Subject: Automatic vial feeder for our particle size analyser

Hello,

We make laboratory particle size analysers. Customers still feed dry powders by hand, one vial at a time, and want to leave a batch running overnight. We need a bench-top vial autosampler to sell beside the analyser, about 40 a year. It is a mid-priced instrument: cost matters, but a spoilt batch costs the customer more.

The vials are open 40 ml amber glass, 27.5 mm in diameter and 95 mm high with a 24-400 neck. Each has a code on its underside, which must be read. We want at least 60 in one load, with up to 2.7 kg of sample in total. Users fill them elsewhere and bring them to the machine as one lot. Going from any vial to any other should take no more than 10 s.

The analyser sucks at about 0.15 bar below room pressure through a hose of 6 mm bore. Powder must be drawn from within 3 mm of the vial's floor. It must not escape into the room or travel to the next vial, and whatever touches it must be easy to clean.

Bench space is 900 mm wide, 600 mm deep and 650 mm high, including everything that moves. Two people carry it, so keep it under 25 kg with its empty carrier. Supply is 230 V, 150 W at most. It takes orders from our RS-232 line and must meet IEC 61010-1.

An external stop contact must cut all motion, and nothing may drop when power fails. No moving part may press on a hand with more than 150 N. It must never reach down when no vials have been loaded.

We are a small instrument maker with our own machine shop and assembly room. Local firms do sheet metal, castings, mouldings, printed parts, gears, coatings and circuit boards.

Regards,
Product management

## Design

## What 70 open vials ask for

Ten columns by seven rows at 33 mm pitch hold 70 vials, ten more than asked, in a rack of 335 × 236 mm. The probe must reach a field of 297 × 198 mm and dip about 100 mm.

The full rack weighs about 3.5 kg (rack and hook) + 1.7 kg (glass) + 2.7 kg (sample) = 7.9 kg, or 77 N. That is the main load. The probe itself meets little more than a spring, friction and, by mishap, glass.

## Moving the vials or moving the probe

| Choice | Taken | Alternative | Why it loses |
|---|---|---|---|
| Layout | Rack slides past a fixed arm | Gantry over a fixed rack | The code reader underneath would need its own X axis, and the powder hose would bend through another 297 mm |
| Carrier | Straight rack | Turntable | One ring of 60 at 33 mm is 630 mm across, more than the 600 mm depth. Several rings need a radial slide anyway and must come out from under the arm |
| Dip | Round rack and pinion | Lead screw, 2 mm lead | 20 N at the tip is only 20 × 2 / 2π = 6 N mm at the motor, against 130 N mm on a pinion of 6.5 mm radius, so contact with glass is hard to tell from friction |
| Arm | Ball screw 8 × 5 | 2 mm belt, 20 teeth | 0.42 N m / 6.4 mm = 66 N would do and be gentler on hands, but with the same motor the head gives way to an eighth of the push (6.4 mm of lever against 5 / 2π = 0.8 mm). Against the screw with its weaker motor of 0.1 N m, it is still only about half: 66 N against 126 N |

The price of a moving rack is width. At its stops the rack's middle is 229 mm off centre, so it sweeps 2 × (229 + 167.5) = 793 mm. That fits.

## A rack that hangs on its own drive

A stainless hook on the rack's back hangs over the housing's front wall. Its top rolls on 19 mm rollers and its lip bears on upright 10 mm rollers. At 77 mm pitch, at least four of the first and three of the second always carry it.

The rack overhangs the rollers by 139 mm, which gives 77 N × 0.139 m = 10.7 N m. The upright rollers and the conveyor belt are 61 mm apart in height, so the rack's lower edge presses on the belt with about 175 N. Friction then carries it, and nothing has to be coupled when the rack is hung on. Accelerating 7.9 kg at 0.5 m/s² takes 4 N.

Friction can creep, so position comes from the hook: a light beam passes one slot for each column, and an inductive sensor sees one tooth for each. The probe dips only if both agree and the camera has just read a code there, because neither sensor notices a rack without vials. The tube has 4.8 mm of room all round in the vial's mouth.

## What each axis needs and gets

| Axis | Needs | Gets |
|---|---|---|
| Rack | About 175 N × 0.1 = 18 N belt drag + 4 N | 1.2 N m × 44/14 / 31.8 mm = 118 N before losses; 105 N peak, 100 mm/s |
| Arm | A few newtons for about 1.6 kg, cable and bellows | 2π × 0.1 N m × 0.9 / 5 mm = 113 N peak, 120 mm/s |
| Probe | 7 N weight, up to 6.7 N spring, wiper drag | 0.42 N m / 6.5 mm, less losses = 60 N, 60 mm/s |
| Reader | A sled of under 0.1 kg | 0.06 N m / 6.4 mm = 9 N, 120 mm/s |

The arm's motor is a short one, 20 mm without its driver. One of 0.42 N m, like the probe's, would press on a hand with about 475 N if its 60 N trip failed.

Two 626 bearings fix the ball screw behind, and a third floats in front. The head hangs about 65 mm beside the screw. Its 0.9 N m over rails 27 mm apart, plus half its weight, is about 40 N on the right block.

The arm plate alone, 50 × 10 mm, sags 16 N × 254³ / (3 × 69,000 × 4,167) = 0.3 mm with the head at the front row. The channel bolted on top stiffens it. The column is a 60 × 100 × 4 mm tube.

## Reaching the floor without breaking it

The tube's tip stops 2 mm above the middle of the vial's floor. The probe driver trips at 20 N; that the glass stands this push is still to be tested. A spring-applied brake of 0.3 N m holds 0.3 / 0.0065 = 46 N against 7 N of weight, so the probe stays where it is when power goes.

The motor sits turned by 45°. Set square, one pair of its screws would run into the round rack's bore.

## Keeping powder in the vial

A hold-down foot rides on the tube. After 5 mm of descent its foam gasket lands on the vial's rim and stays there while the tube goes on. A spring inside the foot's guide rod presses with 3.4 N, rising to 6.7 N at the bottom (0.035 N/mm over 94 mm).

The analyser only sucks, and its hose of 6 mm bore fits the tube's barbed 6 mm end. Room air enters through the foot's side spigot, passes down round the tube and carries powder up the 4 mm bore. A PTFE wiper, closed by a rubber ring, strips the tube above the vial.

## Reading from underneath

The reader box leaves 31.5 mm between base plate and glass. The 30 mm long camera would not fit upright on its sled, so it lies flat and looks up through a mirror. The view leans 18° and meets the vial under the probe.

## Pieces at 40 a year

This number pays for no moulds or dies, so the shapes suit standard cutters, a brake or a powder printer.

| Pieces | Material | Process and what it asks |
|---|---|---|
| Track, arm, carriage, saddle, head, blocks | 6061-T6 | Milled; rounded pocket corners, dowels for alignment |
| Base plate, panels, column tie, carriage lid | 5052-H32 | Laser-cut; threads and countersinks follow |
| Hoods, reader cover, cable tray | Steel DC01, 1.5 mm | Laser-cut and bent, 1.5 mm inside radius |
| Column | 6063-T6 tube | Sawn and notched; set screws take up tube tolerance |
| Vial rack | Acetal | Milled plate, 28 mm pockets, 20 mm sight holes |
| Rack hook | 304, 2 mm | Laser-cut and bent |
| Tube, foot | 316 | Turned and ground; milled |
| Round rack, guide rod | 303 | Turned and ground; rack teeth milled |
| Pinion | Phosphor bronze | Turned and hobbed |
| Reader sled, sensor box | PA12 | Powder-printed |

Motors, belts, pulleys, ball screw, rails, bearings, bushes, bellows, sensors, camera and 24 V supply are bought.

## Leads and the stop loop

The head's 6 mm cable rolls in a tray beside the arm at 42 mm radius, seven diameters. Clips hold both ends, so its plug carries no load. Most leads in the housing are tied to screwed anchors.

The stop loop opens a relay and a transistor in series and cuts all four drives. The logic stays on.

## Building and servicing it

Uprights, pulley posts and the rack motor go on the base plate first. Pedestal, track, conveyor belt, board and reader follow, then the column. The arm is built on the bench and dropped in with its cap. Head and probe come next, then the hoods and the rubber feet, and the rack is hung on last.

The conveyor belt has a pin joint and changes with the track in place. The board slides out to the rear once the right hood is off. With the air spigot unscrewed, the wiper drops out for washing. A shim between rack and hook sets the rack level.

## Check against the email

| Target | Verdict |
|---|---|
| 60 vials, 2.7 kg | Met: 70 vials in a rack that lifts off as one lot. With 2.7 kg in it the drive needs 22 N of its 105 N, and even the whole 10.7 N m would put only 6 × 10,700 / (286 × 2²) = 56 MPa on the hook, which yields at about 205 MPa |
| Any vial to any other in 10 s | Met: 1.7 + 3.0 + 1.7 = 6.4 s, about 7 s with ramps, which leaves 3 s to read the code before the dip |
| Within 3 mm of the floor | To be tested: 2 mm as set, but the rack's tilt under load and uneven glass must stay within the last 1 mm |
| Code read | To be tested on worn codes |
| No escape or carry-over | To be tested |
| Easy cleaning | To be tested; the wiper comes out with one spigot |
| 900 × 600 × 650 mm | Met by the machine: 793 × 477 × 566 mm swept, without hoses and mains plug. The suction hose moves too and isn't in the model yet; it must be led within the 123 mm of depth and 84 mm of height that are left |
| Under 25 kg | Met: about 20 kg with the empty rack |
| 230 V, 150 W | Met: about 4.4 A × 24 V / 0.85 = 125 W |
| RS-232 | Wired, with its own rear socket; protocol and firmware must be settled with the analyser's makers and tried on its line |
| Stop contact; nothing drops | Met: all drives cut; brake 46 N against 7 N |
| 150 N on a hand | To be tested: the rack's motor gives 118 N at most, and the arm's 2π × 0.1 N m / 5 mm = 126 N before losses, even if its 60 N trip fails. The probe gives 0.42 N m / 6.5 mm + 7 N = 72 N. Their pushes on a hand, at 100, 120 and 60 mm/s, are still to be measured |
| No dip without vials loaded | Planned, but not shown until the firmware is tested: without a rack the light passes, but the hook sensor sees no tooth and forbids the dip. In a rack hung on without vials there is no code to read, and the processor lets the probe down only where the camera has just read one, at the price of passing over a vial whose code is unreadable. Whether a batch may skip one is a question for the buyer |
| IEC 61010-1 | To be tested |
| Mid-priced | Not costed: needs shop hours, quotes for 40 a year and a price limit from the buyer |

Weak spots that stay open: the rack needs shimming by hand, the wiper's lip wears, and taking out the tube loses its height setting. The wiper needs a change interval, drawn from the carry-over test, and the tube a stop collar. Dust on the light beam stops the run, which is the safe way to fail but can cost a night's batch, so the beam's hole in the track needs a clear window that can be wiped. Neither collar nor window is drawn so far.

design.py (build123d, millimetres) builds the pieces and their assembly, and ends with product, the parts list, where each made piece names the folder of its shop programs. Its other words: bodies: what moves as one, the first standing still; joins: how the copies of a body hold; joints: a tree, each at 0 in the pose drawn; after: joints that move first; holds_by: the pair that keeps a setting, or hand, or load; lifts_off: kept on by its weight, or free to be pulled out; stops: copies that meet at the end of a range; couples: gears, screws, belts and cables; springs: their two ends; cables: drawn only; order: each copy with the way it comes from, and how far; show: about six seconds of the product at work; slings: cloth or cord fast to two bodies; in_place: wound, tied or threaded where it sits; carries: the load of its use; yearly: how many are made in a year; spec: the ratings, loads, sizes and flows of such a product; aside: pushed off its place meanwhile; drives: what moves each axis; tools: tool points with their payload; unit: two parts of one bought reducer or screw. Part 1 of 5:

FILE: design.py
import math
from build123d import *

#
# Vial autosampler. A friction belt carries the rack past a fixed column (X), a ball screw in the arm picks the row (Y1),
# a round rack dips the suction tube (Z), and a belt moves a code reader under the rack (Y2).
# x runs along the housing from its middle, y back from its front face, z up from the bench.

UP, DOWN, LEFT, RIGHT, FRONT, BACK = (0, 0, 1), (0, 0, -1), (-1, 0, 0), (1, 0, 0), (0, -1, 0), (0, 1, 0)
SIDES = (-1, 1)
STANDING, HANGING = (Align.CENTER, Align.CENTER, Align.MIN), (Align.CENTER, Align.CENTER, Align.MAX)
CUT = Mode.SUBTRACT

# ---- Screws, by their metric size
PITCH = {2: 0.4, 2.5: 0.45, 3: 0.5, 4: 0.7, 5: 0.8, 6: 1}
CLEAR = {2: 2.4, 2.5: 2.9, 3: 3.4, 4: 4.5, 5: 5.5, 6: 6.6}  # clearance holes, ISO 273
COUNTERBORE = {2: 4.4, 3: 6, 4: 7.5, 5: 10, 6: 11}
CAP_HEAD = {2: 3.8, 2.5: 4.5, 3: 5.5, 4: 7, 5: 8.5, 6: 10}  # ISO 4762
KEY = {2: 1.5, 2.5: 2, 3: 2.5, 4: 3, 5: 4, 6: 5}
SUNK_HEAD = 2.24  # ISO 10642, times the thread
LEAD_IN = 0.4
SLIP, PRESS = 0.02, -0.02  # reamed holes: one slips over a dowel, the other grips it
DOWEL_FLOAT = 1  # a slot lets the second dowel of a pair lie so much nearer or further

# ---- Rack and vials
VIAL_PITCH, COLUMNS, ROWS = 33, 10, 7
VIAL_D, VIAL_H, VIAL_NECK, VIAL_WALL = 27.5, 95, 24, 1.2  # neck 24-400
PROBE_X, PROBE_Y, PROBE_COLUMN = 20, -226, 5  # the probe stands over the front row
RACK_L, RACK_W, RACK_H, RACK_R, RACK_Z = 335, 236, 58, 4, 57
RACK_BACK = -8  # it leans on the belt here
RACK_X = PROBE_X + ((COLUMNS - 1) / 2 - PROBE_COLUMN) * VIAL_PITCH
POCKET_D, POCKET_FLOOR, SIGHT_D = 28, 5, 20  # pocket floor and sight hole
POCKETS = [((i - (COLUMNS - 1) / 2) * VIAL_PITCH, PROBE_Y - RACK_BACK + j * VIAL_PITCH) for j in range(ROWS) for i in range(COLUMNS)]
HOOK_T, HOOK_REACH, HOOK_FOOT, HOOK_UNDER, HOOK_LIP = 2, 25, 31, 77.5, 68  # from the rack's lower back edge
SHIM_T = 1  # chosen from 0.2 to 1.8 until the rack hangs level; each step of 0.05 moves the front row by 0.2
HOOK_HALF, LIP_HALF = 158, 122  # the lip is shorter than the top, and its ends meet the track's stops
FLARE, FLARE_L = 35, 7  # the lip's foot leans back and leads it in behind the guide rollers
INDEX_SLOT = (3, 5)  # one in the hook's top for each column
INDEX_TOOTH = (10, 14)  # and one in its lower edge
HOOK_SCREWS = [(k * 2 * VIAL_PITCH, SHIM_T + HOOK_T, 51) for k in range(-2, 3)]

# ---- Housing
HALF, TOP, SKIRT = 365, 133, 4
FOOT_H, BASE_T = 5, 6
DECK = FOOT_H + BASE_T  # top of the base plate
SEAM_Z = FOOT_H + BASE_T / 2  # screws into the base plate's edge
PANEL_T, SHEET, BEND_R, SEAM = 3, 1.5, 1.5, 0.3
FOLD, CORNER_GAP = SHEET + BEND_R, 0.2
EDGE_BREAK, SHORT_EDGE = 0.2, 10  # what is too big to tumble is deburred along every straight edge that is longer
INNER = HALF - SHEET
RIGHT_DEEP, LEFT_DEEP = 77.5, 128  # back edges of the base plate
WINDOW_HALF, WINDOW_Z = 337, (53, 86)
BOX_HALF, BOX_FRONT, BOX_TOP = 79, -284, 46  # reader box
TONGUE = BOX_HALF - SHEET
SLOT_X, SLOT_Y, GLASS_T, GLASS_LAP = (17, 47), (-248, -12), 2, 5
FEET = [(side * x, y) for side in SIDES for x, y in ((345, 16), (205, 55), (113, 28), (62, -240))] + [(-300, 105), (-90, 105)]
FRONT_SCREWS = [(x, 0, SEAM_Z) for x in (-330, -115, 115, 330)]
FRONT_TOP_SCREWS = [(x, 0, 124.5) for x in (-357, -263, -96, 96, 263, 357)]
RIGHT_BACK_SCREWS = [(x, RIGHT_DEEP + SHEET, SEAM_Z) for x in (40, 190, 340)]
RIGHT_END_SCREWS = [(HALF, y, SEAM_Z) for y in (20, 60)]
LEFT_END_SCREWS = [(-HALF, y, SEAM_Z) for y in (20, 100)]
REAR_FACE = LEFT_DEEP + PANEL_T
REAR_SCREWS = [(x, REAR_FACE, SEAM_Z) for x in (-320, -215, -110)]
LIP_Z = 118
LIP_SCREWS = [(x, REAR_FACE + SHEET, 123) for x in (-320, -215, -110)]
BOX_SCREWS = {side: [(side * BOX_HALF, y, SEAM_Z) for y in (-160, -45)] for side in SIDES}
VENT_W, VENT_L, VENT_PITCH = 4, 30, 10

# ---- Track: the hook rolls on the large rollers and leans on the small ones
TRACK_Z, TRACK_WALL, TRACK_LEDGE, TRACK_BACK = 108, 8.5, 16.5, 26
LEDGE_Z, GROOVE_Z = 127, 113
ROLLER_PITCH, ROLLER_GAP = 77, 0.5
ROLLER_D, ROLLER_W, GUIDE_D, GUIDE_W = 19, 6, 10, 4
ROLLERS = [(k * ROLLER_PITCH, TRACK_WALL, RACK_Z + HOOK_UNDER - ROLLER_D / 2) for k in range(-4, 5)]
GUIDES = [((k + 0.5) * ROLLER_PITCH, RACK_BACK + HOOK_REACH - GUIDE_D / 2, LEDGE_Z) for k in range(-5, 5)]
UPRIGHT_X, UPRIGHT_T, UPRIGHT_BACK = (-242, -96, 53, 242), 10, 53
UPRIGHT_FEET_Y, UPRIGHT_TOP_Y, UPRIGHT_DUCT, DUCT_D = (13, 43), 21.2, (36, 66), 24  # ducts pass an eight-way plug
UPRIGHT_SCREWS = [(x, y, FOOT_H) for x in UPRIGHT_X for y in UPRIGHT_FEET_Y]
TRACK_SCREWS = [(x, UPRIGHT_TOP_Y, GROOVE_Z) for x in UPRIGHT_X]
STOP_X, STOP_SIZE = 357, (12, 9, 15)  # they come off for extension rails
STOPS = [(side * STOP_X, UPRIGHT_TOP_Y, GROOVE_Z) for side in SIDES]
END_SENSOR_SIDE, END_SENSOR_H, END_SENSOR_HOLE, END_SENSOR_EYE = 8, 20, 7, 15.5  # they look back at the lip
# The lip reaches them with the rack's middle at 211 and the stops at 229; from 204 on, the rack lifts off
END_SENSORS = [(side * 333, TRACK_LEDGE - END_SENSOR_SIDE / 2, GROOVE_Z) for side in SIDES]
END_SENSOR_SCREWS = [(x, PANEL_T, z + END_SENSOR_HOLE) for x, _, z in END_SENSORS]
HOOK_SENSOR_D, HOOK_SENSOR_L, HOOK_SENSOR_GAP = 8, 22, 1.5  # in the probe's plane, it sees the hook's teeth
HOOK_SENSOR = (PROBE_X, RACK_BACK + SHIM_T + HOOK_T + HOOK_SENSOR_GAP, RACK_Z + HOOK_FOOT + INDEX_TOOTH[1] / 2)
BEAM_Y, BEAM_D = 6, 2.8  # light barrier in the probe's plane, up through the track and the hook's slots
EYE_SIZE, EYE_LENS, EYE_HOLES = (14.5, 10, 3.5), 2.5, [(-7.5, side * 3) for side in SIDES]  # its sender and receiver, about the lens
LIGHT_SCREWS = [(PROBE_X + y, BEAM_Y - x, TRACK_Z) for x, y in EYE_HOLES]

# ---- Belts: pitch, back and land from the pitch line, half a tooth; the pulleys' groove: depth, mouth, floor, radius
T5 = dict(pitch=5, back=3.5, land=0.5, tooth=[(0.89, 1.2), (1.32, 0)], groove=(1.95, 3.4, 1.8, 0.4))  # with 3 of grip coating
HTD3 = dict(pitch=3, back=0.8, land=0.38, tooth=[(0.35, 1.15), (0.8, 0.7), (1.0, 0)], groove=(1.28, 2.2, 1.84, 0.8))
GT2 = dict(pitch=2, back=0.38, land=0.25, tooth=[(0.3, 0.7), (0.6, 0)], groove=(0.75, 1.3, 1.12, 0.45))

# ---- X drive
DRUM_TEETH, DRUM_X, BELT_W, BELT_Z = 40, 300, 25, 68.5
DRUM_R = DRUM_TEETH * T5["pitch"] / (2 * math.pi)
DRUM_Y = RACK_BACK + T5["back"] + DRUM_R
SLIDE_T = 0.5  # PTFE tape on which the belt's teeth slide
BACKING_HALF, BACKING_Y, BACKING_Z = 262, (-2.2, 9.8), (54, 84)
BACKING_LIP = 2.5  # keeps the belt from climbing
BACKING_SCREWS = [(x, BACKING_Y[0] + 4.5, sum(BACKING_Z) / 2) for x in UPRIGHT_X]
POST_D, POST_H, POST_SHOULDER, POST_PCD = 44, 30, 3, 35
POST_BOLTS = [(POST_PCD / 2 * math.cos(math.radians(a)), POST_PCD / 2 * math.sin(math.radians(a))) for a in (90, 210, 330)]
SHIFTER_HALF, SHIFTER_Y, SHIFTER_T, SHIFTER_TRAVEL = 50, (-22, 24), 4, 5  # the posts slide on slotted plates
SHIFTER_BOLTS = [(side * 40, 12) for side in SIDES]
POST_Z = DECK + SHIFTER_T
SHIFTER_SCREWS = [(side * DRUM_X + x, DRUM_Y + y, POST_Z) for side in SIDES for x, y in SHIFTER_BOLTS]
JACK_Z, JACK_L = 40, 40  # a screw in the right upright pushes the idler's post and tensions the belt
B6000, B626 = (10, 26, 8, 15.1), (6, 19, 6, 10.2)  # bore, outside, width, inner ring
POST_BORE, JOURNAL_D, PULLEY_SEAT_D = B6000[1] - 0.01, B6000[0] + 0.005, B6000[0] - 0.02  # K7, k5, f7
SPACER_L, COLLAR_D, SPINDLE_L, SPINDLE_FLAT = 7, 14, 89.5, 4.5
UPPER_BEARING = POST_SHOULDER + B6000[2] + SPACER_L
COLLAR_Z = (UPPER_BEARING + B6000[2], 31)
STAGE_TEETH, STAGE_BELT_TEETH, STAGE_C, STAGE_Z = (44, 14), 75, 67.47, 99.4  # first stage
SPINDLE_FLATS = ((COLLAR_Z[1] + 1, COLLAR_Z[1] + 9), (STAGE_Z - POST_Z - 14, STAGE_Z - POST_Z - 6))
X_MOTOR = (-DRUM_X, DRUM_Y + STAGE_C, 84)
HAT_T, HAT_INSIDE, HAT_FOOT, HAT_Y = 3, 32, 58, (-29.5, 29.5)  # motor bracket
HAT_BOLTS = [(side * 50, y) for side in SIDES for y in (-18, 18)]
HAT_SCREWS = [(X_MOTOR[0] + x, X_MOTOR[1] + y, DECK + HAT_T) for x, y in HAT_BOLTS]
TENSION = 3  # length of the tension slots

# ---- Stepper motors, NEMA ICS 16
NEMA23 = dict(side=56.4, length=56, holes=47.14, pilot=38.1, boss=1.6, shaft=6.35, out=21, flat=5.85, front=5, rear=14, corner=4, screw=0)
NEMA17 = dict(side=42.3, length=40, holes=31, pilot=22, boss=2, shaft=5, out=18, flat=4.5, front=8, rear=3, corner=4.5, screw=3, deep=4.5)
SHORT17 = dict(NEMA17, length=20)  # the arm's, too weak to press on a hand with 150 N
NEMA11 = dict(side=28, length=32, holes=23, pilot=22, boss=2, shaft=5, out=20, flat=4.5, front=6, rear=8, corner=1.5, screw=2.5, deep=2.5)
DRIVER_SIDE, DRIVER_L, BRAKE_L, X_DRIVER_L = 45, 35, 14, 15  # encoder and driver behind the motors; that of Z shares its length with a brake
# plugs on the drivers, as spans of x, y and z: supply and signals, then the home sensor
Y1_PLUGS = [((-10, 10), (-30, -22.5), (-61, -53)), ((22.5, 29), (-15, -8), (-54, -44))]
Z_PLUGS = [((-1, 15), (22.5, 29), (-66, -58)), ((-13, -5), (22.5, 27), (-66, -60))]
X_PLUG = ((-10, 10), (-33.2, -28.2), (-68, -59))

# ---- Electrics
BOARD_L, BOARD_W, BOARD_T, BOARD_AT, STANDOFF = 170, 58, 1.6, (147.5, 44), 6  # it slides out to the rear once the right hood is off
BOARD_Z = DECK + STANDOFF
BOARD_HOLES = [(x, y) for x in (-80, 10, 80) for y in (-12, 25)]
# keyed headers: place on the board, pins, pitch; host, camera and reader motor each have a plug that fits nowhere else
HEADERS = {"stop": (-71, 19, 2, 2.5), "host": (-59, 19, 3, 2), "left end": (-46, 19, 3, 2.5), "supply": (-34, 19, 2, 3.96), "right end": (22, 19, 3, 2.5),
           "x motor": (-63, 11, 6, 2.5), "head": (-65.5, 1, 8, 2.5), "y1 motor": (-65.5, -6.5, 8, 2.5), "y2 home": (-68, -14.5, 3, 2.5), "rack": (-56, -14.5, 3, 2.5),
           "light": (-44, -14.5, 3, 2.5), "camera": (-72, -22, 4, 2), "y2 motor": (-56, -22, 4, 2.5), "hook": (-43, -22, 3, 2.5)}
PLUG_H, FUSE_AT = 11, (-14, 22)
SUPPLY_AT, SUPPLY_SIZE, SUPPLY_HOLES = (-148.5, LEFT_DEEP, 66), (159, 97, 30), (58.5, 38.5)
SUPPLY_SCREWS = [(SUPPLY_AT[0] + i * SUPPLY_HOLES[0], REAR_FACE, SUPPLY_AT[2] + j * SUPPLY_HOLES[1]) for i in SIDES for j in SIDES]
INLET_AT, INLET_CUT, INLET_T = (-250.5, REAR_FACE, 52), (27.5, 47.5), 3  # IEC 60320 C14
INLET_SCREWS = [(INLET_AT[0] + side * 20, REAR_FACE + INLET_T, INLET_AT[2]) for side in SIDES]
SOCKETS = [(-349, LEFT_DEEP, 60), (-349, LEFT_DEEP, 90)]  # GX12: stop loop, host line
# a screw for each earth wire, and the way that its terminal points
EARTHS = {"mains": (-214, 77, 180), "supply": (-166, 86, 176), "0 V": (-190, 93, 178), "panel": (-190, 80, 168), "hood": (-201, 69, 180)}
EARTH_POINTS, STAR_T = [(x, y, DECK) for x, y, _ in EARTHS.values()], 0.5
PANEL_STUD, HOOD_STUD, LUG_SHEET, LOCK_WASHER_T = (-247, REAR_FACE, 90), (-HALF, 100, 32), 0.75, 0.9
SENSOR_D, SENSOR_PITCH, SENSOR_L, SENSOR_NUT = 4, 0.5, 16, (6, 2)  # home sensors, with nuts

# ---- Fixings of the leads
ANCHOR_X, ANCHOR_W, ANCHOR_H, ANCHOR_REACH, ANCHOR_SLOT = (-3, 14), 8, 4, 9, (3, 1.2)  # about its tie; the screw lies on +x
TIE_W, STRAP_T = 2.5, 1
WIRE_D, LEAD_D, WIRES_D, LOOM_D, TRUNK_D = 2.2, 3, 5.2, 7.5, 10  # one wire, one lead, and bundles of three, four and six
DROP_X, END_Y, RIGHT_LANE_Y, LOOM_Y, TRUNK_Y, BACKING_LANE_Z = 357, END_SENSORS[0][1], 70, 57, 59, 64
# an anchor: its tie's place on the face, the way out of that face, and the way to its screw
TRACK_ANCHORS = [((side * 345.5, END_Y, TRACK_Z), DOWN, (side, 0, 0)) for side in SIDES]
DROP_ANCHORS = [((side * DROP_X, 30, DECK), UP, BACK) for side in SIDES]
RIGHT_ANCHORS = [((x, RIGHT_LANE_Y, DECK), UP, LEFT) for x in (325, 262)]
LOOM_ANCHORS = [((-325, LOOM_Y, DECK), UP, RIGHT)]
TRUNK_ANCHORS = [((x, TRUNK_Y, DECK), UP, LEFT) for x in (-256, -205, -145, -80, -25, 28)]
BACKING_ANCHORS = [((x, BACKING_Y[1], BACKING_LANE_Z), BACK, way) for x, way in ((-16, LEFT), (6, RIGHT))]
DECK_ANCHORS = DROP_ANCHORS + RIGHT_ANCHORS + LOOM_ANCHORS + TRUNK_ANCHORS
ANCHORS = DECK_ANCHORS + BACKING_ANCHORS + TRACK_ANCHORS
TIED = {"Lead tie": DROP_ANCHORS + RIGHT_ANCHORS + TRACK_ANCHORS, "Loom tie": LOOM_ANCHORS, "Trunk tie": TRUNK_ANCHORS + BACKING_ANCHORS}

# ---- Reader drive, above the deck
MGN9 = dict(rail=9, high=6.5, waist=7.4, pitch=20, screw=3, head=6, sink=3.5, top=10, gap=2, wide=20, long=28.9, steel=18.9, along=10, across=15, deep=3)
READER_RAIL_X, READER_RAIL_Y, READER_RAIL_L = -22, -127, 240
READER_BELT_X, READER_AXIS_Z, READER_TEETH = -44, 18, 20
READER_R = READER_TEETH * GT2["pitch"] / (2 * math.pi)
READER_MOTOR_Y, READER_IDLER_Y = -267, -12
ANGLE_W, ANGLE_H, ANGLE_T = 25, 32, 3
MOTOR_ANGLE_X, IDLER_ANGLE_X, IDLER_ANGLE_Y = -28.5, -49, (-20, 10)
MOTOR_ANGLE_BOLTS, IDLER_ANGLE_BOLTS = [(-16, -10.5), (-16, 10.5)], [(-19, -7), (-19, 4.5)]
SLED_HALF, SLED_FLOOR, SLED_TOP = 17, (3, 6), 13.5
BELT_BED = READER_AXIS_Z - READER_R - GT2["back"]
CLAMP_Z = BELT_BED + GT2["back"] + GT2["land"] + GT2["tooth"][0][1] - 0.4  # the clamp bites 0.4 into the teeth
CLAMP_X, CLAMP_Y = (-48, -32.7), (-SLED_HALF, 2)
CLAMP_SCREWS = [(-36.3, y, CLAMP_Z + SHEET) for y in (-12.5, -2.5)]
CAMERA_X, CAMERA_HALF, CAMERA_H, CAMERA_BOLTS = (-8, 22), 12, 20, (0, 14)
MIRROR_AT, MIRROR_TILT, MIRROR_SIZE = (32, 0, 16), 54, (18, 20, 1)
Y2_RANGE = (-3, 201)
READER_STOPS = [(15, PROBE_Y + Y2_RANGE[0] - SLED_HALF - 2, FOOT_H), (15, PROBE_Y + Y2_RANGE[1] + SLED_HALF + 2, FOOT_H)]
READER_CLIP, READER_SENSOR_Y, Y2_SENSOR_GAP = (68, -32, DECK), -14, 0.5

# ---- Column, about its middle plane
ARM_X, ARM_Z = -38, 365  # axis of the ball screw
COLUMN_W, COLUMN_Y, COLUMN_WALL, COLUMN_R, COLUMN_TOP = 60, (28, LEFT_DEEP), 4, 2, 352
COLUMN_IN, PLUG_PLAY = COLUMN_W / 2 - COLUMN_WALL, 1.2  # pedestal and cap lie on the right wall and stand clear of the others
PLUG_X, PLUG_Y = (PLUG_PLAY - COLUMN_IN, COLUMN_IN), (COLUMN_Y[0] + COLUMN_WALL + 2, COLUMN_Y[1] - COLUMN_WALL - 2)
LEG_FRONT, PEDESTAL_TOP, DUCT_Y = 68, 150, 49
PEDESTAL_BOLTS, PEDESTAL_DOWELS = [(side * 16, y) for side in SIDES for y in (78, 114)], [(side * 16, 96) for side in SIDES]
PEDESTAL_DOWEL_DEEP = 11
TIE_HALF, TIE_Y, TIE_T = 25, (14, 59.5), 6  # the tie joins the pedestal to the track
TIE_BOLTS, TIE_SCREWS = [(side * 18.5, 52, TRACK_Z + 19) for side in SIDES], [(side * 14, UPRIGHT_TOP_Y, GROOVE_Z) for side in SIDES]
COLUMN_LOW, COLUMN_HIGH = [(116, 50), (40, 140), (116, 140)], [(40, 326), (116, 326)]  # side screws: y, z
CAP_Z, CAP_TAB_HALF, CAP_TAB_T = (310, 342), 22, 4  # its tabs rest in the milled notches of the column
CAP_BOLTS, CAP_DOWELS = [(side * 12, y) for side in SIDES for y in (52, 97)], [(0, 62), (0, 87)]
PORTS = [((-COLUMN_IN, 105, 296), LEFT, FRONT), ((0, COLUMN_Y[1] - COLUMN_WALL, 245), BACK, UP)]  # M12 sockets of the head's and the arm's cable, and the way it leaves
PORT_THREAD, PORT_FACE, PORT_TAIL, PORT_REACH, PORT_TURN, PORT_ARM = 16, 10, 9, 8.5, 26, 29  # IEC 61076-2-101, with angled plugs
EYE_X, EYE_Y, EYE_Z, EYE_WALL = (25, 84), (-4, 20), (138, 156), 2.5  # box of the rack sensor
SHELF_X, SHELF_Y, SHELF_Z = (-30, EYE_X[1]), (EYE_Y[1], COLUMN_Y[0]), (134, 151)
SHELF_SCREWS = [(side * 10, SHELF_Y[0], sum(SHELF_Z) / 2) for side in SIDES]
EYE_SCREWS = [(x, sum(SHELF_Y) / 2, EYE_Z[1]) for x in (-20, 0, 20)]
EYE_BACK_SCREWS = [(x, SHELF_Y[1], sum(SHELF_Z) / 2) for x in (48, 76)]
EYE_AT, EYE_CABLE = (PROBE_X - ARM_X, BEAM_Y, 141), (34.5, 42)  # the receiver's lens, and where its cable enters the hood
EYE_BOLTS = [(EYE_AT[0] + x, BEAM_Y + y, EYE_AT[2]) for x, y in EYE_HOLES]

# ---- Arm, about the ball screw's axis
ARM_HALF, PLATE_Y, PLATE_Z = 25, (-308, 104), (-23, -13)
CHANNEL_Y, CHANNEL_TOP, CHANNEL_FLOOR, CHANNEL_INSIDE = (-295, 49.7), 5, -10, 22.5
CHANNEL_STEP, CHANNEL_NARROW = -235, 7
CHANNEL_SCREWS = [(0, y, CHANNEL_FLOOR) for y in (-280, -215, -140, -65, 10, 40)]
CHANNEL_DOWELS, END_DOWELS = [(0, -260), (0, 25)], [(side * 13.5, -7) for side in SIDES]  # the second pair also joins adapter and bearing block
MGN7 = dict(rail=7, high=4.8, waist=5.8, pitch=15, screw=2, head=4.2, sink=2.3, top=8, gap=1.5, wide=17, long=30.8, steel=21.8, along=13, across=12, deep=2.5)
RAIL_X, RAIL_Y, RAIL_L = 13.5, -74.5, 245
END_TOP, END_BOLTS = 12, [(side * 20.5, z) for side in SIDES for z in (1.5, -9)]
RETAINER_Y, RETAINER_SINK, RETAINER_BOLTS = (50, 64), 4, [(side * 12, -6.5) for side in SIDES]
FLOAT, NIP, SHOULDER_D = 0.5, 0.2, 16.5  # the front bearing floats both ways; the rear pair stands proud of its block
FRONT_BEARING, BEARING_PAIR = CHANNEL_Y[0] - FLOAT - B626[2], (RETAINER_Y[1], RETAINER_Y[1] + B626[2])
LOCK_NUT_Y = BEARING_PAIR[1] + B626[2]
SUPPORT_Y, SUPPORT_TOP = (RETAINER_Y[1] + NIP, 82), 16  # bearing block
ADAPTER_LOW, ADAPTER_SOLE, MOTOR_PLATE = 3, (SUPPORT_Y[1], 98), (109, 114)
WELL_HALF, WELL_FRONT, WELL_FLOOR = 10, LOCK_NUT_Y + 1, -9
SUPPORT_SCREWS, ADAPTER_SCREWS = ([(side * 19.5, y, -2) for side in SIDES] for y in (69.5, 93))
SUPPORT_DOWELS = [(side * 19.5, 78) for side in SIDES]
SCREW_D, SCREW_LEAD, SCREW_THREAD_END, SCREW_END = 8, 5, 82.5, 90
COUPLING_D, COUPLING_HUB, COUPLING_Y = 16, 7.5, (83, 103)  # each shaft goes 7 into its hub, and 6 stay free between them
BUMPER_X, BUMPER_Z, BUMPER_H = 15.5, 0.8, 3
BELLOWS_FOOT, BELLOWS_T = 5.2, 0.4
# The crests keep their height and the folds deepen to a flank's length; closed, they stay 0.4 and 0.9 above the channel and the retainer
FRONT_BELLOWS, REAR_BELLOWS = dict(folds=22, flank=7.9, crest=13.7), dict(folds=15, flank=9.2, crest=15.5)
HOME_X, HOME_Y, HOME_Z, HOME_SENSOR = (ARM_HALF, 34), (16, 30), (-5, 18), (30, 9.5, 12)
HOME_TAB_W, HOME_TAB_T = 10, 4
HOME_RELIEF = 1.5  # the carriage and the bellows pass the bracket by this
HOME_SCREW = (HOME_X[0] + HOME_TAB_T, 18, sum(PLATE_Z) / 2)
TRAY_Y, TRAY_W, TRAY_FLOOR, TRAY_LIP = (-215, 24), 30, -56.5, -36  # deep enough for a loop of seven cable diameters' radius
TRAY_SCREWS = [(-ARM_HALF - SHEET, y, sum(PLATE_Z) / 2) for y in (-205, -100, 5)]
TRAY_CLIPS = [(-46, y, TRAY_FLOOR + SHEET) for y in (-85, 15)]  # they hold the cable's fixed end, behind the loop's last place

# ---- Carriage, about the middle of its rail blocks
CARRIAGE_AT, CARRIAGE_Y, CARRIAGE_TOP = -177, (-52, 12), 14
TAIL_BACK, TAIL_TOP = 22, 4  # the tail passes under the closed bellows and meets the bumpers
CARRIAGE_UNDER = CHANNEL_FLOOR + MGN7["top"]
NUT_D, NUT_BACK, NOSE_D, NOSE_L, KEEL_HALF, KEEL_BACK = 17.5, -34, 15, 8, 9.5, -19  # nose M15 x 1
BLOCK_SCREWS = [(side * RAIL_X + i * MGN7["across"] / 2, j * MGN7["along"] / 2, CARRIAGE_UNDER + 8) for side in SIDES for i in SIDES for j in SIDES]
LID_T, LID_LAP = 2, 3
LID_SCREWS = [(side * 20, -48, CARRIAGE_TOP + LID_T) for side in SIDES]
SADDLE_Y, SADDLE_Z, SADDLE_RIGHT = (-29, CARRIAGE_Y[1]), (CARRIAGE_TOP + LID_T, 28), 30.5
LUG_X, LUG_T, LUG_TOP = (20, 42), 10, 76  # lug behind the head
SADDLE_SCREWS, SADDLE_DOWELS = [(side * 11, 0, SADDLE_Z[1] - 4.5) for side in SIDES], [(side * 19.5, 0) for side in SIDES]
Z_SENSOR = (ARM_HALF - 1, -20, 9)  # it is pushed in from the left up to a step
Z_SENSOR_SCREW = (Z_SENSOR[0] - SENSOR_L / 2, Z_SENSOR[1], CARRIAGE_TOP)
HEAD_CLIP, CLIP_T = (-ARM_HALF, -14, sum(SADDLE_Z) / 2), 1.2
Y1_RANGE = (-3, 202)

# ---- Head and probe, about the round rack's axis at the head's underside
HEAD_AT = (12.5, -207, 384)
HEAD_X, HEAD_HALF, HEAD_H = (-19.5, 50.5), 8, 58
ROD_D, ROD_X, ROD_PLAY = 10, 42, 0.05
BUSH_OD, BUSH_L = 12, 10
MODULE, PINION_TEETH, SHIFT, BACKLASH, PINION_W, HUB_D, HUB_L = 1, 13, 0.4, 0.06, 8, 11, 6
PITCH_LINE = ROD_D / 2 - MODULE
PINION_X, PINION_Z = PITCH_LINE + MODULE * (PINION_TEETH / 2 + SHIFT), 30
RACK_GAPS = [PINION_Z + (k + 0.5) * math.pi * MODULE for k in range(-4, 43)]
DIAMOND = NEMA17["holes"] / math.sqrt(2)
Z_MOTOR_SCREWS = [(PINION_X + i * DIAMOND, -HEAD_HALF, PINION_Z + j * DIAMOND) for i, j in ((1, 0), (0, 1), (-1, 0), (0, -1))]
LUG_BOLTS, LUG_DOWELS = [(-14, 13), (-14, 45)], [(-14, 5), (-14, 53)]
KNOB_D, KNOB_T, KNOB_PLUG, KNOB_DISH, KNOB_HOLLOW = 30, 4.5, 2.8, (22, 0.6), 2.4  # cap over the pinion
KNOB_PLUG_D, KNOB_GROOVE_D, KNOB_GROOVE = 21.95, 20.45, (-2, -0.7)  # for an O-ring 20 x 1
REGISTER_D = NEMA17["pilot"] + 0.05  # the head's bore takes the motor behind and the cap in front
RING_LEAD_L, RING_LEAD_ANGLE, RING_LEAD_R = 0.9, 20, 0.3  # lead-in for that ring, ISO 3601-2
RING_LEAD_D = REGISTER_D + 2 * RING_LEAD_L * math.tan(math.radians(RING_LEAD_ANGLE))
BAR_X, BAR_BACK, BAR_Z = (-24, HEAD_X[1]), 13, (-24, -1)
BRIDGE_X, BRIDGE_HALF, BRIDGE_Z, BRIDGE_SEAT = (-10.5, HEAD_X[1]), 6, (172, 181), 1.5
HOLDER_LEFT, HOLDER_FRONT, HOLDER_BOLT_Z, SET_SCREW_Z = -14.5, -26, -9, -18
HOLDER_DOWEL_X = -9.5  # the foot's pin is the second dowel
FLAG_MAGNET, GLUE_PLAY = (4, 2), 0.1  # diameter, height
FLAGS = [((-20.5, BAR_BACK, -7), FRONT), ((BAR_X[0], 8.5, -10), RIGHT)]  # magnets that the home sensors of Y1 and Z see
Z_RANGE, RING_SEAT_D, RING_CORD = (-100, -BAR_Z[1]), 8, 3
RING_Z, RING_CLIP_T = HEAD_H - Z_RANGE[0] + RING_CORD / 2, 1  # an E-clip backs the ring
TUBE_AT = (PROBE_X - HEAD_AT[0], PROBE_Y - HEAD_AT[1])
TUBE_D, TUBE_BORE, TUBE_Z, SPIGOT_D = 8, 4, (-218, 11), 6  # spigots for hose of 6 bore
FOOT_ROD_X, FOOT_ROD_BORE, FOOT_ROD_TOP, FOOT_ROD_SEAT = 24, 6, -3, 17  # from the tube; the rod is hollow
FOOT_ROD_D = TUBE_D - 0.3  # the tube guides the foot; the rod only keeps it from turning
SMALL_BUSH_OD, SMALL_BUSH_L = 10, 12
SHOE_Z, SHOE_X, SHOE_HALF, SHOE_T, SHOE_H, BOSS_HALF = -219, (-14, 32), 14, 12, 33, 6  # hold-down foot, about the tube
AIR_D, AIR_H, GASKET_D, GASKET_T, GASKET_SQUEEZE = 15, 10, 24, 3, 0.8
GUIDE_BUSH_BORE, GUIDE_BUSH_L = 8.05, 22  # it takes the foot's side load
WIPER_BORE, WIPER_NECK_D, WIPER_NOSE_D, WIPER_FLANGE_D, WIPER_FLANGE = 8.3, 9.4, 9.8, 14.6, 1.4  # the wiper floats on the tube
# An O-ring 7.5 x 1.5, stretched by 15 %, closes the thin lip on the tube with about 9 N; the lip drags with 2.5 N when new
WIPER_LIP_D, WIPER_LIP, WIPER_SEAT_D, WIPER_SEAT, WIPER_CORD = 7.9, (2, 4.3), 9, (2.7, 4.3), 1.4
SPIGOT_TURN, SPIGOT_SEAT, SPIGOT_L, SPIGOT_AF, SPIGOT_HEX, SPIGOT_THREAD = 30, 13, 35, 8, 9, 7
BARBS, BARB_PITCH, BARB_H = 2, 5, 0.4
SPIGOT_BORES, SPIGOT_STEP = (3.5, 2.2), 3
SPIGOT_WAY = (-math.sin(math.radians(SPIGOT_TURN)), -math.cos(math.radians(SPIGOT_TURN)), 0)
SPIGOT_AT = (SPIGOT_SEAT * SPIGOT_WAY[0], SPIGOT_SEAT * SPIGOT_WAY[1], SHOE_T / 2)
FOOT_RANGE, FOOT_PIN_D, FOOT_PIN_TIP, FOOT_SLOT_W = (0, 105), 3, 2, 3.2  # the pin runs in a slot in the rod's back, and its tip passes the rod's axis
PIN_COLLAR_D, PIN_COLLAR_T, PIN_SEAT_D, PIN_SEAT, PIN_TAIL = 5, 1.8, 5.5, 2, 6  # its collar lies shut in between holder and lower bar
PIN_NOSE = FOOT_PIN_TIP - TUBE_AT[1] - HEAD_HALF - PIN_SEAT
SPRING_PLUG_D, SPRING_PLUG_L, PILOT_D, PILOT_L = 5.7, 10, 4.3, 5  # the spring's upper seat, under the pin
# The spring in the rod presses the foot down with 3.4 N, and with 6.7 N at the bottom of a dip
SPRING_WIRE, SPRING_D, SPRING_COILS, SPRING_FREE = 0.5, 5.6, 118, 280
SPRING_L = HOLDER_BOLT_Z - FOOT_PIN_D / 2 - SPRING_PLUG_L - SHOE_Z - FOOT_ROD_SEAT
X_RANGE = tuple(side * (STOP_X - STOP_SIZE[0] / 2 - LIP_HALF) - RACK_X for side in SIDES)


# ---- Features, used inside a BuildPart

def block(x, y, z, mode=Mode.ADD):
    """A box between two values of x, of y and of z."""
    with Locations((min(x), min(y), min(z))):
        Box(abs(x[1] - x[0]), abs(y[1] - y[0]), abs(z[1] - z[0]), align=Align.MIN, mode=mode)


def both(half):
    return -half, half


def seats(points, way):
    """Places at the points whose -z points along way, as a screw goes in."""
    return [Location(Plane(origin=point, z_dir=-Vector(way))) for point in points]


def on(points, way, distance):
    """The points, moved along way."""
    return [tuple(Vector(point) + Vector(way) * distance) for point in points]


def holes(points, way, d, depth, mouth=0):
    """Plain holes; mouth is the diameter of a 90 degree lead-in or countersink."""
    with Locations(*seats(points, way)):
        Cylinder(d / 2, depth, align=HANGING, mode=CUT)
        if mouth:
            Cone(d / 2, mouth / 2, (mouth - d) / 2, align=HANGING, mode=CUT)


def reamed(points, way, d, depth):
    holes(points, way, d, depth, d + 2 * LEAD_IN)


def slot_ends(point, along):
    return [on([point], along, side * DOWEL_FLOAT)[0] for side in SIDES]


def dowel_slot(point, along, width, depth):
    """A slot in an underside, with a lead-in. It points at the first dowel, so its flanks only keep the piece from turning."""
    mouth = Plane(origin=point, x_dir=along, z_dir=UP)
    with BuildSketch(mouth) as flanks:
        SlotCenterToCenter(2 * DOWEL_FLOAT, width)
    extrude(flanks.sketch, amount=depth, mode=CUT)
    with BuildSketch(mouth) as lead_in:
        SlotCenterToCenter(2 * DOWEL_FLOAT, width + 2 * LEAD_IN)
    extrude(lead_in.sketch, amount=LEAD_IN, taper=45, mode=CUT)


def sunk(points, way, m, depth):
    """Clearance holes with a countersink for ISO 10642."""
    holes(points, way, CLEAR[m], depth, SUNK_HEAD * m)


def counterbored(points, way, m, depth, above):
    """Clearance holes from the heads' seats, with counterbores that reach so far above them."""
    holes(points, way, CLEAR[m], depth)
    holes(on(points, way, -above), way, COUNTERBORE[m], above)


def tapped(points, way, m, depth, pitch=None):
    """Blind threads; the tap drill goes two pitches deeper."""
    pitch = pitch or PITCH[m]
    holes(points, way, m, depth)
    holes(points, way, m - pitch, depth + 2 * pitch)


def magnet_seat(point, way, size):
    holes([point], way, size[0] + GLUE_PLAY, size[1] + GLUE_PLAY)


def slots(points, z, width, length, turn, depth):
    """Upright slots whose end centres lie length apart."""
    with BuildSketch(Plane.XY.offset(z)) as outline:
        with Locations(*[point[:2] for point in points]):
            SlotCenterToCenter(length, width, rotation=turn)
    extrude(outline.sketch, amount=depth, mode=CUT)


def recess(x, y, z, radius):
    """A milled pocket with round upright corners."""
    with BuildSketch(Plane.XY.offset(z[0])) as outline:
        with Locations((sum(x) / 2, sum(y) / 2)):
            RectangleRounded(x[1] - x[0], y[1] - y[0], radius)
    extrude(outline.sketch, amount=z[1] - z[0], mode=CUT)


def bend(start, end, out, up=UP, t=SHEET, r=BEND_R, degrees=90):
    """A bend about the line from start to end, from the direction out toward up."""
    plane = Plane(origin=start, x_dir=out, z_dir=Vector(out).cross(Vector(up)))
    far = 2 * (r + t)
    with BuildSketch(plane) as ring:
        Circle(r + t)
        Circle(r, mode=CUT)
        Polygon((0, 0), (far, 0), (far * math.cos(math.radians(degrees)), far * math.sin(math.radians(degrees))), align=None, mode=Mode.INTERSECT)
    run = Vector(end) - Vector(start)
    extrude(ring.sketch, amount=run.length, dir=run.normalized())


def deburred(raw, wall=SHEET, met=lambda edge: True):
    """Sheet or tube with the cut edges broken that a hand meets; none reaches the one inside a closed corner."""
    with BuildPart() as piece:
        add(raw)
        edges = []
        for face in piece.faces().filter_by(GeomType.PLANE).filter_by(lambda face: 2 * face.area / face.outer_wire().length < wall):
            long = face.edges().filter_by(GeomType.LINE).filter_by(lambda edge: edge.length > SHORT_EDGE).sort_by_distance(raw.center())
            edges += long[1:] if raw.is_inside(face.center() + face.normal_at() * 2 * CORNER_GAP) else long
        chamfer([edge for edge in edges if met(edge)], EDGE_BREAK)
    return piece.part


def turned(profile):
    """A body of revolution about z from its (radius, z) outline."""
    with BuildSketch(Plane.XZ) as outline:
        Polygon(*profile, align=None)
    revolve(outline.sketch, axis=Axis.Z)


def square(size, z=0):
    """The four corners of a motor's hole pattern."""
    return [(i * size / 2, j * size / 2, z) for i in SIDES for j in SIDES]


def anchor_holes(anchors):
    return [on([at], way, ANCHOR_REACH)[0] for at, _, way in anchors]


def rail_holes(size, length):
    count = int((length - 8) // size["pitch"]) + 1
    return [(k - (count - 1) / 2) * size["pitch"] for k in range(count)]


READER_RAIL_SCREWS = [(READER_RAIL_X, READER_RAIL_Y + y, DECK + MGN9["high"] - MGN9["sink"]) for y in rail_holes(MGN9, READER_RAIL_L)]
RAIL_SCREWS = [(side * RAIL_X, RAIL_Y + y, CHANNEL_FLOOR + MGN7["high"] - MGN7["sink"]) for side in SIDES for y in rail_holes(MGN7, RAIL_L)]
MOTOR_ANGLE_SCREWS = [(MOTOR_ANGLE_X + x, READER_MOTOR_Y + y, DECK + ANGLE_T) for x, y in MOTOR_ANGLE_BOLTS]
IDLER_ANGLE_SCREWS = [(IDLER_ANGLE_X + x, READER_IDLER_Y + y, DECK + ANGLE_T) for x, y in IDLER_ANGLE_BOLTS]
SLED_SCREWS = [(READER_RAIL_X + i * MGN9["across"] / 2, j * MGN9["along"] / 2, SLED_TOP) for i in SIDES for j in SIDES]
BOARD_POSTS = [(BOARD_AT[0] + x, BOARD_AT[1] + y, DECK) for x, y in BOARD_HOLES]
READER_CLIP_SCREW = (READER_CLIP[0] - 9.5, READER_CLIP[1], DECK)


# ---- Housing

def make_base_plate():
    with BuildPart() as base:
        with BuildSketch(Plane.XY.offset(FOOT_H)):
            Polygon((-INNER, PANEL_T), (-TONGUE, PANEL_T), (-TONGUE, BOX_FRONT + SHEET), (TONGUE, BOX_FRONT + SHEET), (TONGUE, PANEL_T), (INNER, PANEL_T),
                    (INNER, RIGHT_DEEP), (ARM_X + COLUMN_W / 2, RIGHT_DEEP), (ARM_X + COLUMN_W / 2, LEFT_DEEP), (-INNER, LEFT_DEEP), align=None)
        extrude(amount=BASE_T)
        sunk(UPRIGHT_SCREWS, UP, 5, BASE_T)
        sunk([(ARM_X + x, y, FOOT_H) for x, y in PEDESTAL_BOLTS], UP, 6, BASE_T)
        holes(on(SHIFTER_SCREWS, DOWN, SHIFTER_T), DOWN, 5, BASE_T)
        reamed([(ARM_X + x, y, DECK) for x, y in PEDESTAL_DOWELS], DOWN, 5 + PRESS, BASE_T)
        reamed(on(READER_STOPS, UP, BASE_T), DOWN, 4 + PRESS, BASE_T)
        holes([(x, y, DECK) for x, y, _ in BOARD_POSTS + READER_RAIL_SCREWS + MOTOR_ANGLE_SCREWS + IDLER_ANGLE_SCREWS + anchor_holes(DECK_ANCHORS)], DOWN, 3, BASE_T)
        holes([(x, y, DECK) for x, y, _ in HAT_SCREWS + EARTH_POINTS + [READER_CLIP_SCREW]], DOWN, 4, BASE_T)
        for points, way, cover in ((FRONT_SCREWS, BACK, PANEL_T), (REAR_SCREWS, FRONT, PANEL_T), (RIGHT_BACK_SCREWS, FRONT, SHEET), (RIGHT_END_SCREWS, LEFT, SHEET),
                                   (LEFT_END_SCREWS, RIGHT, SHEET), (BOX_SCREWS[1], LEFT, SHEET), (BOX_SCREWS[-1], RIGHT, SHEET)):
            tapped(on(points, way, cover), way, 3, 7.5)
    return base.part


def make_upright():
    with BuildPart() as upright:
        block(both(UPRIGHT_T / 2), (PANEL_T, UPRIGHT_BACK), (0, TRACK_Z - DECK))
        block(both(UPRIGHT_T), (0, BACKING_Y[1]), (BACKING_Z[0] - DECK, BACKING_Z[1] - DECK + 0.2), CUT)
        holes([(UPRIGHT_T / 2, UPRIGHT_DUCT[0], UPRIGHT_DUCT[1] - DECK)], LEFT, DUCT_D, UPRIGHT_T)  # for cables
        holes([(UPRIGHT_T / 2, DRUM_Y, JACK_Z - DECK)], LEFT, 5, UPRIGHT_T)
        tapped([(0, y, 0) for y in UPRIGHT_FEET_Y], UP, 5, 12)
        tapped([(0, UPRIGHT_TOP_Y, TRACK_Z - DECK)], DOWN, 4, 12.5)
        tapped([(0, BACKING_Y[1], sum(BACKING_Z) / 2 - DECK)], BACK, 4, 10)
    return upright.part


def make_track():
    ends, screws = both(INNER - SEAM), TRACK_SCREWS + on(TIE_SCREWS, RIGHT, ARM_X)
    with BuildPart() as track:
        block(ends, (PANEL_T, TRACK_BACK), (TRACK_Z, GROOVE_Z))
        block(ends, (PANEL_T, TRACK_LEDGE), (GROOVE_Z, LEDGE_Z))
        block(ends, (PANEL_T, TRACK_WALL), (LEDGE_Z, TOP))
        for x, y, _ in ROLLERS:
            recess((x - ROLLER_D / 2 - 3.5, x + ROLLER_D / 2 + 3.5), (y, TRACK_BACK), (GROOVE_Z, TOP), 3)
        for x, _, _ in END_SENSORS:
            recess((x - END_SENSOR_SIDE / 2 - 3, x + END_SENSOR_SIDE / 2 + 3), (TRACK_WALL, TRACK_BACK), (GROOVE_Z, TOP), 3)
        holes(on(GUIDES, UP, TOP - LEDGE_Z), DOWN, GUIDE_D + 2.5, TOP - LEDGE_Z)
        holes(on(screws, UP, LEDGE_Z - GROOVE_Z), DOWN, 12.5, LEDGE_Z - GROOVE_Z)  # room for the countersink
        holes(ROLLERS, FRONT, 4, TRACK_WALL - PANEL_T)
        tapped(GUIDES, DOWN, 3, 6)
        tapped(on(FRONT_TOP_SCREWS, BACK, PANEL_T), BACK, 3, 6)
        sunk(screws, DOWN, 4, GROOVE_Z - TRACK_Z)
        holes(STOPS, DOWN, 4, GROOVE_Z - TRACK_Z)
        holes(END_SENSORS, DOWN, 6.5, GROOVE_Z - TRACK_Z)  # for their leads
        sunk(END_SENSOR_SCREWS, BACK, 3, TRACK_WALL - PANEL_T)
        tapped(anchor_holes(TRACK_ANCHORS), UP, 3, 7.5)
        holes([(PROBE_X, BEAM_Y, TOP)], DOWN, BEAM_D, TOP - TRACK_Z)
        tapped(LIGHT_SCREWS, UP, 2, 5.5)
    return track.part


def make_track_stop():
    with BuildPart() as stop:
        Box(*STOP_SIZE, align=STANDING)
        chamfer(stop.edges().filter_by(Axis.Z), 0.5)
        holes([(0, 0, 0)], UP, CLEAR[4], STOP_SIZE[2])
    return stop.part


def make_belt_backing():
    with BuildPart() as backing:  # carries the rack's thrust behind the belt
        block(both(BACKING_HALF), BACKING_Y, BACKING_Z)
        chamfer(backing.edges().filter_by(Axis.Z).group_by(Axis.Y)[0], 2)
        block(both(BACKING_HALF), (BACKING_Y[0] - BACKING_LIP, BACKING_Y[1]), (BACKING_Z[1] - BACKING_LIP, BACKING_Z[1]))
        counterbored(BACKING_SCREWS, BACK, 4, BACKING_Y[1] - BACKING_SCREWS[0][1], BACKING_SCREWS[0][1] - BACKING_Y[0])
        tapped(anchor_holes(BACKING_ANCHORS), FRONT, 3, 7.5)
    return backing.part


def make_front_panel():
    with BuildPart() as panel:
        with BuildSketch(Plane.XZ):
            with Locations((0, (SKIRT + TOP) / 2)):
                RectangleRounded(2 * HALF, TOP - SKIRT, 1)
            with Locations((0, sum(WINDOW_Z) / 2)):
                RectangleRounded(2 * WINDOW_HALF, WINDOW_Z[1] - WINDOW_Z[0], 2, mode=CUT)
            with Locations((0, SKIRT)):
                RectangleRounded(2 * (TONGUE + SEAM), 2 * (BOX_TOP - SKIRT - 4), 3, mode=CUT)  # for the reader's plate and cables
        extrude(amount=-PANEL_T)
        holes(FRONT_SCREWS, BACK, CLEAR[3], PANEL_T)
        sunk(FRONT_TOP_SCREWS, BACK, 3, PANEL_T)
        holes([(HOOK_SENSOR[0], 0, HOOK_SENSOR[2])], BACK, HOOK_SENSOR_D, PANEL_T)  # M8 x 1
    return panel.part


def make_rear_panel():
    with BuildPart() as panel:
        block((-INNER + SEAM, ARM_X - COLUMN_W / 2), (LEFT_DEEP, REAR_FACE), (SKIRT, TOP - FOLD - SEAM))
        with BuildSketch(Plane.XZ.offset(-LEFT_DEEP)):
            with Locations((INLET_AT[0], INLET_AT[2])):
                RectangleRounded(*INLET_CUT, 2)
            with Locations((X_MOTOR[0], 38), (X_MOTOR[0], 96)):
                with GridLocations(VENT_PITCH, 1, 5, 1):
                    SlotOverall(VENT_L, VENT_W, rotation=90)
        extrude(amount=-PANEL_T, mode=CUT)
        holes(REAR_SCREWS + SUPPLY_SCREWS, FRONT, CLEAR[3], PANEL_T)
        holes(on(INLET_SCREWS, FRONT, INLET_T) + on(LIP_SCREWS, FRONT, SHEET), FRONT, 3, PANEL_T)
        holes(SOCKETS, BACK, 12.2, PANEL_T)
        holes([PANEL_STUD], FRONT, 4, PANEL_T)
    return panel.part

def hood(side, column, back, back_foot):
    """Top, front flange, back flange and end of a hood that begins at the column's side."""
    end, front, knee = side * (HALF - FOLD), TRACK_BACK + FOLD, TOP - FOLD
    block((column, end), (front, back - FOLD), (TOP - SHEET, TOP))
    bend((column, front, knee), (end, front, knee), FRONT)
    block((column, end), (TRACK_BACK, TRACK_BACK + SHEET), (TRACK_Z, knee))
    bend((column, back - FOLD, knee), (end, back - FOLD, knee), BACK)
    block((column, side * (INNER - CORNER_GAP)), (back - SHEET, back), (back_foot, knee))
    bend((end, front, knee), (end, back - FOLD, knee), (side, 0, 0))
    block((side * INNER, side * HALF), (TRACK_BACK, back), (SKIRT, knee))
    block((side * INNER, side * HALF), (PANEL_T + SEAM, TRACK_BACK), (SKIRT, GROOVE_Z))


def make_right_hood():
    with BuildPart() as cover:
        hood(1, ARM_X + COLUMN_W / 2 + SEAM, RIGHT_DEEP + SHEET, SKIRT)
        holes(RIGHT_BACK_SCREWS, FRONT, CLEAR[3], SHEET)
        holes(RIGHT_END_SCREWS, LEFT, CLEAR[3], SHEET)
        with BuildSketch(Plane.XZ.offset(-RIGHT_DEEP)):  # air inlet
            with Locations((115, 35)):
                with GridLocations(VENT_PITCH, 1, 9, 1):
                    SlotOverall(VENT_L, VENT_W, rotation=90)
        extrude(amount=-SHEET, mode=CUT)
        x, y = ARM_X + EYE_CABLE[0], EYE_CABLE[1]  # open seat of the grommet
        holes([(x, y, TOP)], DOWN, 5, SHEET)
        block((ARM_X, x), (y - 2, y + 2), (TOP - SHEET, TOP), CUT)
    return cover.part


def make_left_hood():
    with BuildPart() as cover:
        hood(-1, ARM_X - COLUMN_W / 2 - SEAM, REAR_FACE + SHEET, LIP_Z)
        holes(LIP_SCREWS, FRONT, CLEAR[3], SHEET)
        holes(LEFT_END_SCREWS, RIGHT, CLEAR[3], SHEET)
        holes([HOOD_STUD], RIGHT, 4, SHEET)
    return cover.part


def make_reader_cover():
    edge, front, knee = BOX_HALF - FOLD, BOX_FRONT + FOLD, BOX_TOP - FOLD
    with BuildPart() as cover:
        block(both(edge), (front, -SEAM), (BOX_TOP - SHEET, BOX_TOP))
        bend((-edge, front, knee), (edge, front, knee), FRONT)
        block(both(BOX_HALF), (BOX_FRONT, BOX_FRONT + SHEET), (SKIRT, knee))
        for side in SIDES:
            bend((side * edge, front, knee), (side * edge, -SEAM, knee), (side, 0, 0))
            block((side * TONGUE, side * BOX_HALF), (BOX_FRONT + SHEET + CORNER_GAP, -SEAM), (SKIRT, knee))
            holes(BOX_SCREWS[side], (-side, 0, 0), CLEAR[3], SHEET)
        recess(SLOT_X, SLOT_Y, (BOX_TOP - SHEET, BOX_TOP), 1.5)
    return cover.part


# ---- Conveyor drive

def make_pulley_post():
    bore, groove = POST_BORE / 2, COLLAR_Z[0]
    with BuildPart() as post:
        turned([(11, 0), (POST_D / 2 - 0.5, 0), (POST_D / 2, 0.5), (POST_D / 2, POST_H - 0.5), (POST_D / 2 - 0.5, POST_H), (bore + 0.5, POST_H), (bore, POST_H - 0.5),
                (bore, groove + 1.3), (13.6, groove + 1.3), (13.6, groove), (bore, groove), (bore, POST_SHOULDER), (11, POST_SHOULDER)])  # groove for DIN 472 26
        tapped([(x, y, 0) for x, y in POST_BOLTS], UP, 4, 13.5)
    return post.part


def make_post_plate():
    with BuildPart() as plate:
        with BuildSketch():
            with Locations((0, sum(SHIFTER_Y) / 2)):
                RectangleRounded(2 * SHIFTER_HALF, SHIFTER_Y[1] - SHIFTER_Y[0], 4)
        extrude(amount=-SHIFTER_T)
        slots(SHIFTER_BOLTS, -SHIFTER_T, CLEAR[5], SHIFTER_TRAVEL, 0, SHIFTER_T)
        sunk([(x, y, -SHIFTER_T) for x, y in POST_BOLTS], UP, 4, SHIFTER_T)
    return plate.part


def make_pulley_shaft():
    j, r, groove = JOURNAL_D / 2, PULLEY_SEAT_D / 2, POST_SHOULDER - 1.05
    with BuildPart() as shaft:
        turned([(0, 0.4), (j - 0.3, 0.4), (j, 0.7), (j, groove), (4, groove), (4, POST_SHOULDER), (j, POST_SHOULDER), (j, COLLAR_Z[0]), (COLLAR_D / 2, COLLAR_Z[0]),
                (COLLAR_D / 2, COLLAR_Z[1]), (r, COLLAR_Z[1]), (r, SPINDLE_L - 0.5), (r - 0.5, SPINDLE_L), (0, SPINDLE_L)])  # groove for DIN 6799 8
        for z in SPINDLE_FLATS:  # for the pulleys' set screws
            block((SPINDLE_FLAT, r + 1), both(r), z, CUT)
    return shaft.part


def make_bearing_spacer():
    with BuildPart() as spacer:
        Cylinder(COLLAR_D / 2, SPACER_L, align=STANDING)
        Cylinder(B6000[0] / 2 + 0.1, SPACER_L, align=STANDING, mode=CUT)
    return spacer.part


def make_motor_bracket():
    floor, outside = DECK - X_MOTOR[2], HAT_INSIDE + HAT_T
    with BuildPart() as hat:
        block(both(HAT_INSIDE - HAT_T), HAT_Y, (0, HAT_T))
        for side in SIDES:
            top, foot = side * (HAT_INSIDE - HAT_T), side * (outside + HAT_T)
            bend((top, HAT_Y[0], -HAT_T), (top, HAT_Y[1], -HAT_T), (side, 0, 0), UP, HAT_T, HAT_T)
            block((side * HAT_INSIDE, side * outside), HAT_Y, (floor + 2 * HAT_T, -HAT_T))
            bend((foot, HAT_Y[0], floor + 2 * HAT_T), (foot, HAT_Y[1], floor + 2 * HAT_T), (-side, 0, 0), DOWN, HAT_T, HAT_T)
            block((foot, side * HAT_FOOT), HAT_Y, (floor, floor + HAT_T))
        holes([(0, 0, 0)], UP, NEMA23["pilot"] + 0.3, HAT_T)  # NEMA 23
        holes(square(NEMA23["holes"]), UP, CLEAR[4], HAT_T)
        slots(HAT_BOLTS, floor, CLEAR[4], TENSION, 90, HAT_T)
    return hat.part


# ---- Reader

def angle(y):
    block((-ANGLE_T, 0), y, (0, ANGLE_H))
    block((-ANGLE_W, 0), y, (0, ANGLE_T))


def make_motor_angle():
    with BuildPart() as bracket:
        angle(both(NEMA11["side"] / 2 + 0.5))
        holes([(0, 0, READER_AXIS_Z)], LEFT, NEMA11["pilot"] + 0.5, ANGLE_T)  # NEMA 11
        holes([(0, y, READER_AXIS_Z + z) for y, z, _ in square(NEMA11["holes"])], LEFT, CLEAR[2.5], ANGLE_T)
        holes([(x, y, ANGLE_T) for x, y in MOTOR_ANGLE_BOLTS], DOWN, CLEAR[3], ANGLE_T)
    return bracket.part


def make_idler_angle():
    with BuildPart() as bracket:
        angle(IDLER_ANGLE_Y)
        holes([(0, 0, READER_AXIS_Z)], LEFT, 5.1, ANGLE_T)
        holes([(0, READER_SENSOR_Y, CLAMP_Z + SHEET / 2)], LEFT, SENSOR_D, ANGLE_T)
        slots(IDLER_ANGLE_BOLTS, 0, CLEAR[3], TENSION, 90, ANGLE_T)
    return bracket.part


def make_reader_sled():
    block_side, back = MGN9["wide"] / 2 + 0.5, MIRROR_AT[0] + 10
    mirror_seat = Location(MIRROR_AT, (0, -MIRROR_TILT, 0)) * Location((0, 0, -MIRROR_SIZE[2]))
    with BuildPart() as sled:
        block((MIRROR_AT[0] - 6, back), both(MIRROR_SIZE[1] / 2), (SLED_FLOOR[1], MIRROR_AT[2] + 7))
        split(bisect_by=Plane(mirror_seat), keep=Keep.BOTTOM)
        block((READER_RAIL_X + block_side, back), both(SLED_HALF), SLED_FLOOR)
        block((READER_RAIL_X + block_side, CAMERA_X[0] - 0.3), both(SLED_HALF), (SLED_FLOOR[0], SLED_TOP))
        block((READER_RAIL_X - block_side, CAMERA_X[0] - 0.3), both(SLED_HALF), (MGN9["top"], SLED_TOP))
        block((READER_BELT_X + 4, READER_RAIL_X - block_side), CLAMP_Y, (SLED_FLOOR[0], CLAMP_Z))
        block((CLAMP_X[0], READER_BELT_X + 4), CLAMP_Y, (BELT_BED - 4, BELT_BED))
        holes(SLED_SCREWS, DOWN, CLEAR[3], SLED_TOP - MGN9["top"])
        holes(on(CLAMP_SCREWS, DOWN, SHEET), DOWN, 2.3, CLAMP_Z - SLED_FLOOR[0])
        sunk([(x, 0, SLED_FLOOR[0]) for x in CAMERA_BOLTS], UP, 3, SLED_FLOOR[1] - SLED_FLOOR[0])
    return sled.part


def make_belt_clamp():
    with BuildPart() as clamp:  # the reader's sensor sees its edge
        with BuildSketch():
            with Locations((sum(CLAMP_X) / 2, sum(CLAMP_Y) / 2)):
                RectangleRounded(CLAMP_X[1] - CLAMP_X[0], CLAMP_Y[1] - CLAMP_Y[0], 1)
        extrude(amount=SHEET)
        holes([(x, y, 0) for x, y, _ in CLAMP_SCREWS], UP, 3.2, SHEET)
    return clamp.part


# ---- Column

def side_holes(places, x):
    return [(x, y, z) for y, z in places]


def outside_column(edge):
    middle = edge.center()
    return min(COLUMN_W / 2 - abs(middle.X), middle.Y - COLUMN_Y[0], COLUMN_Y[1] - middle.Y) < COLUMN_WALL / 2
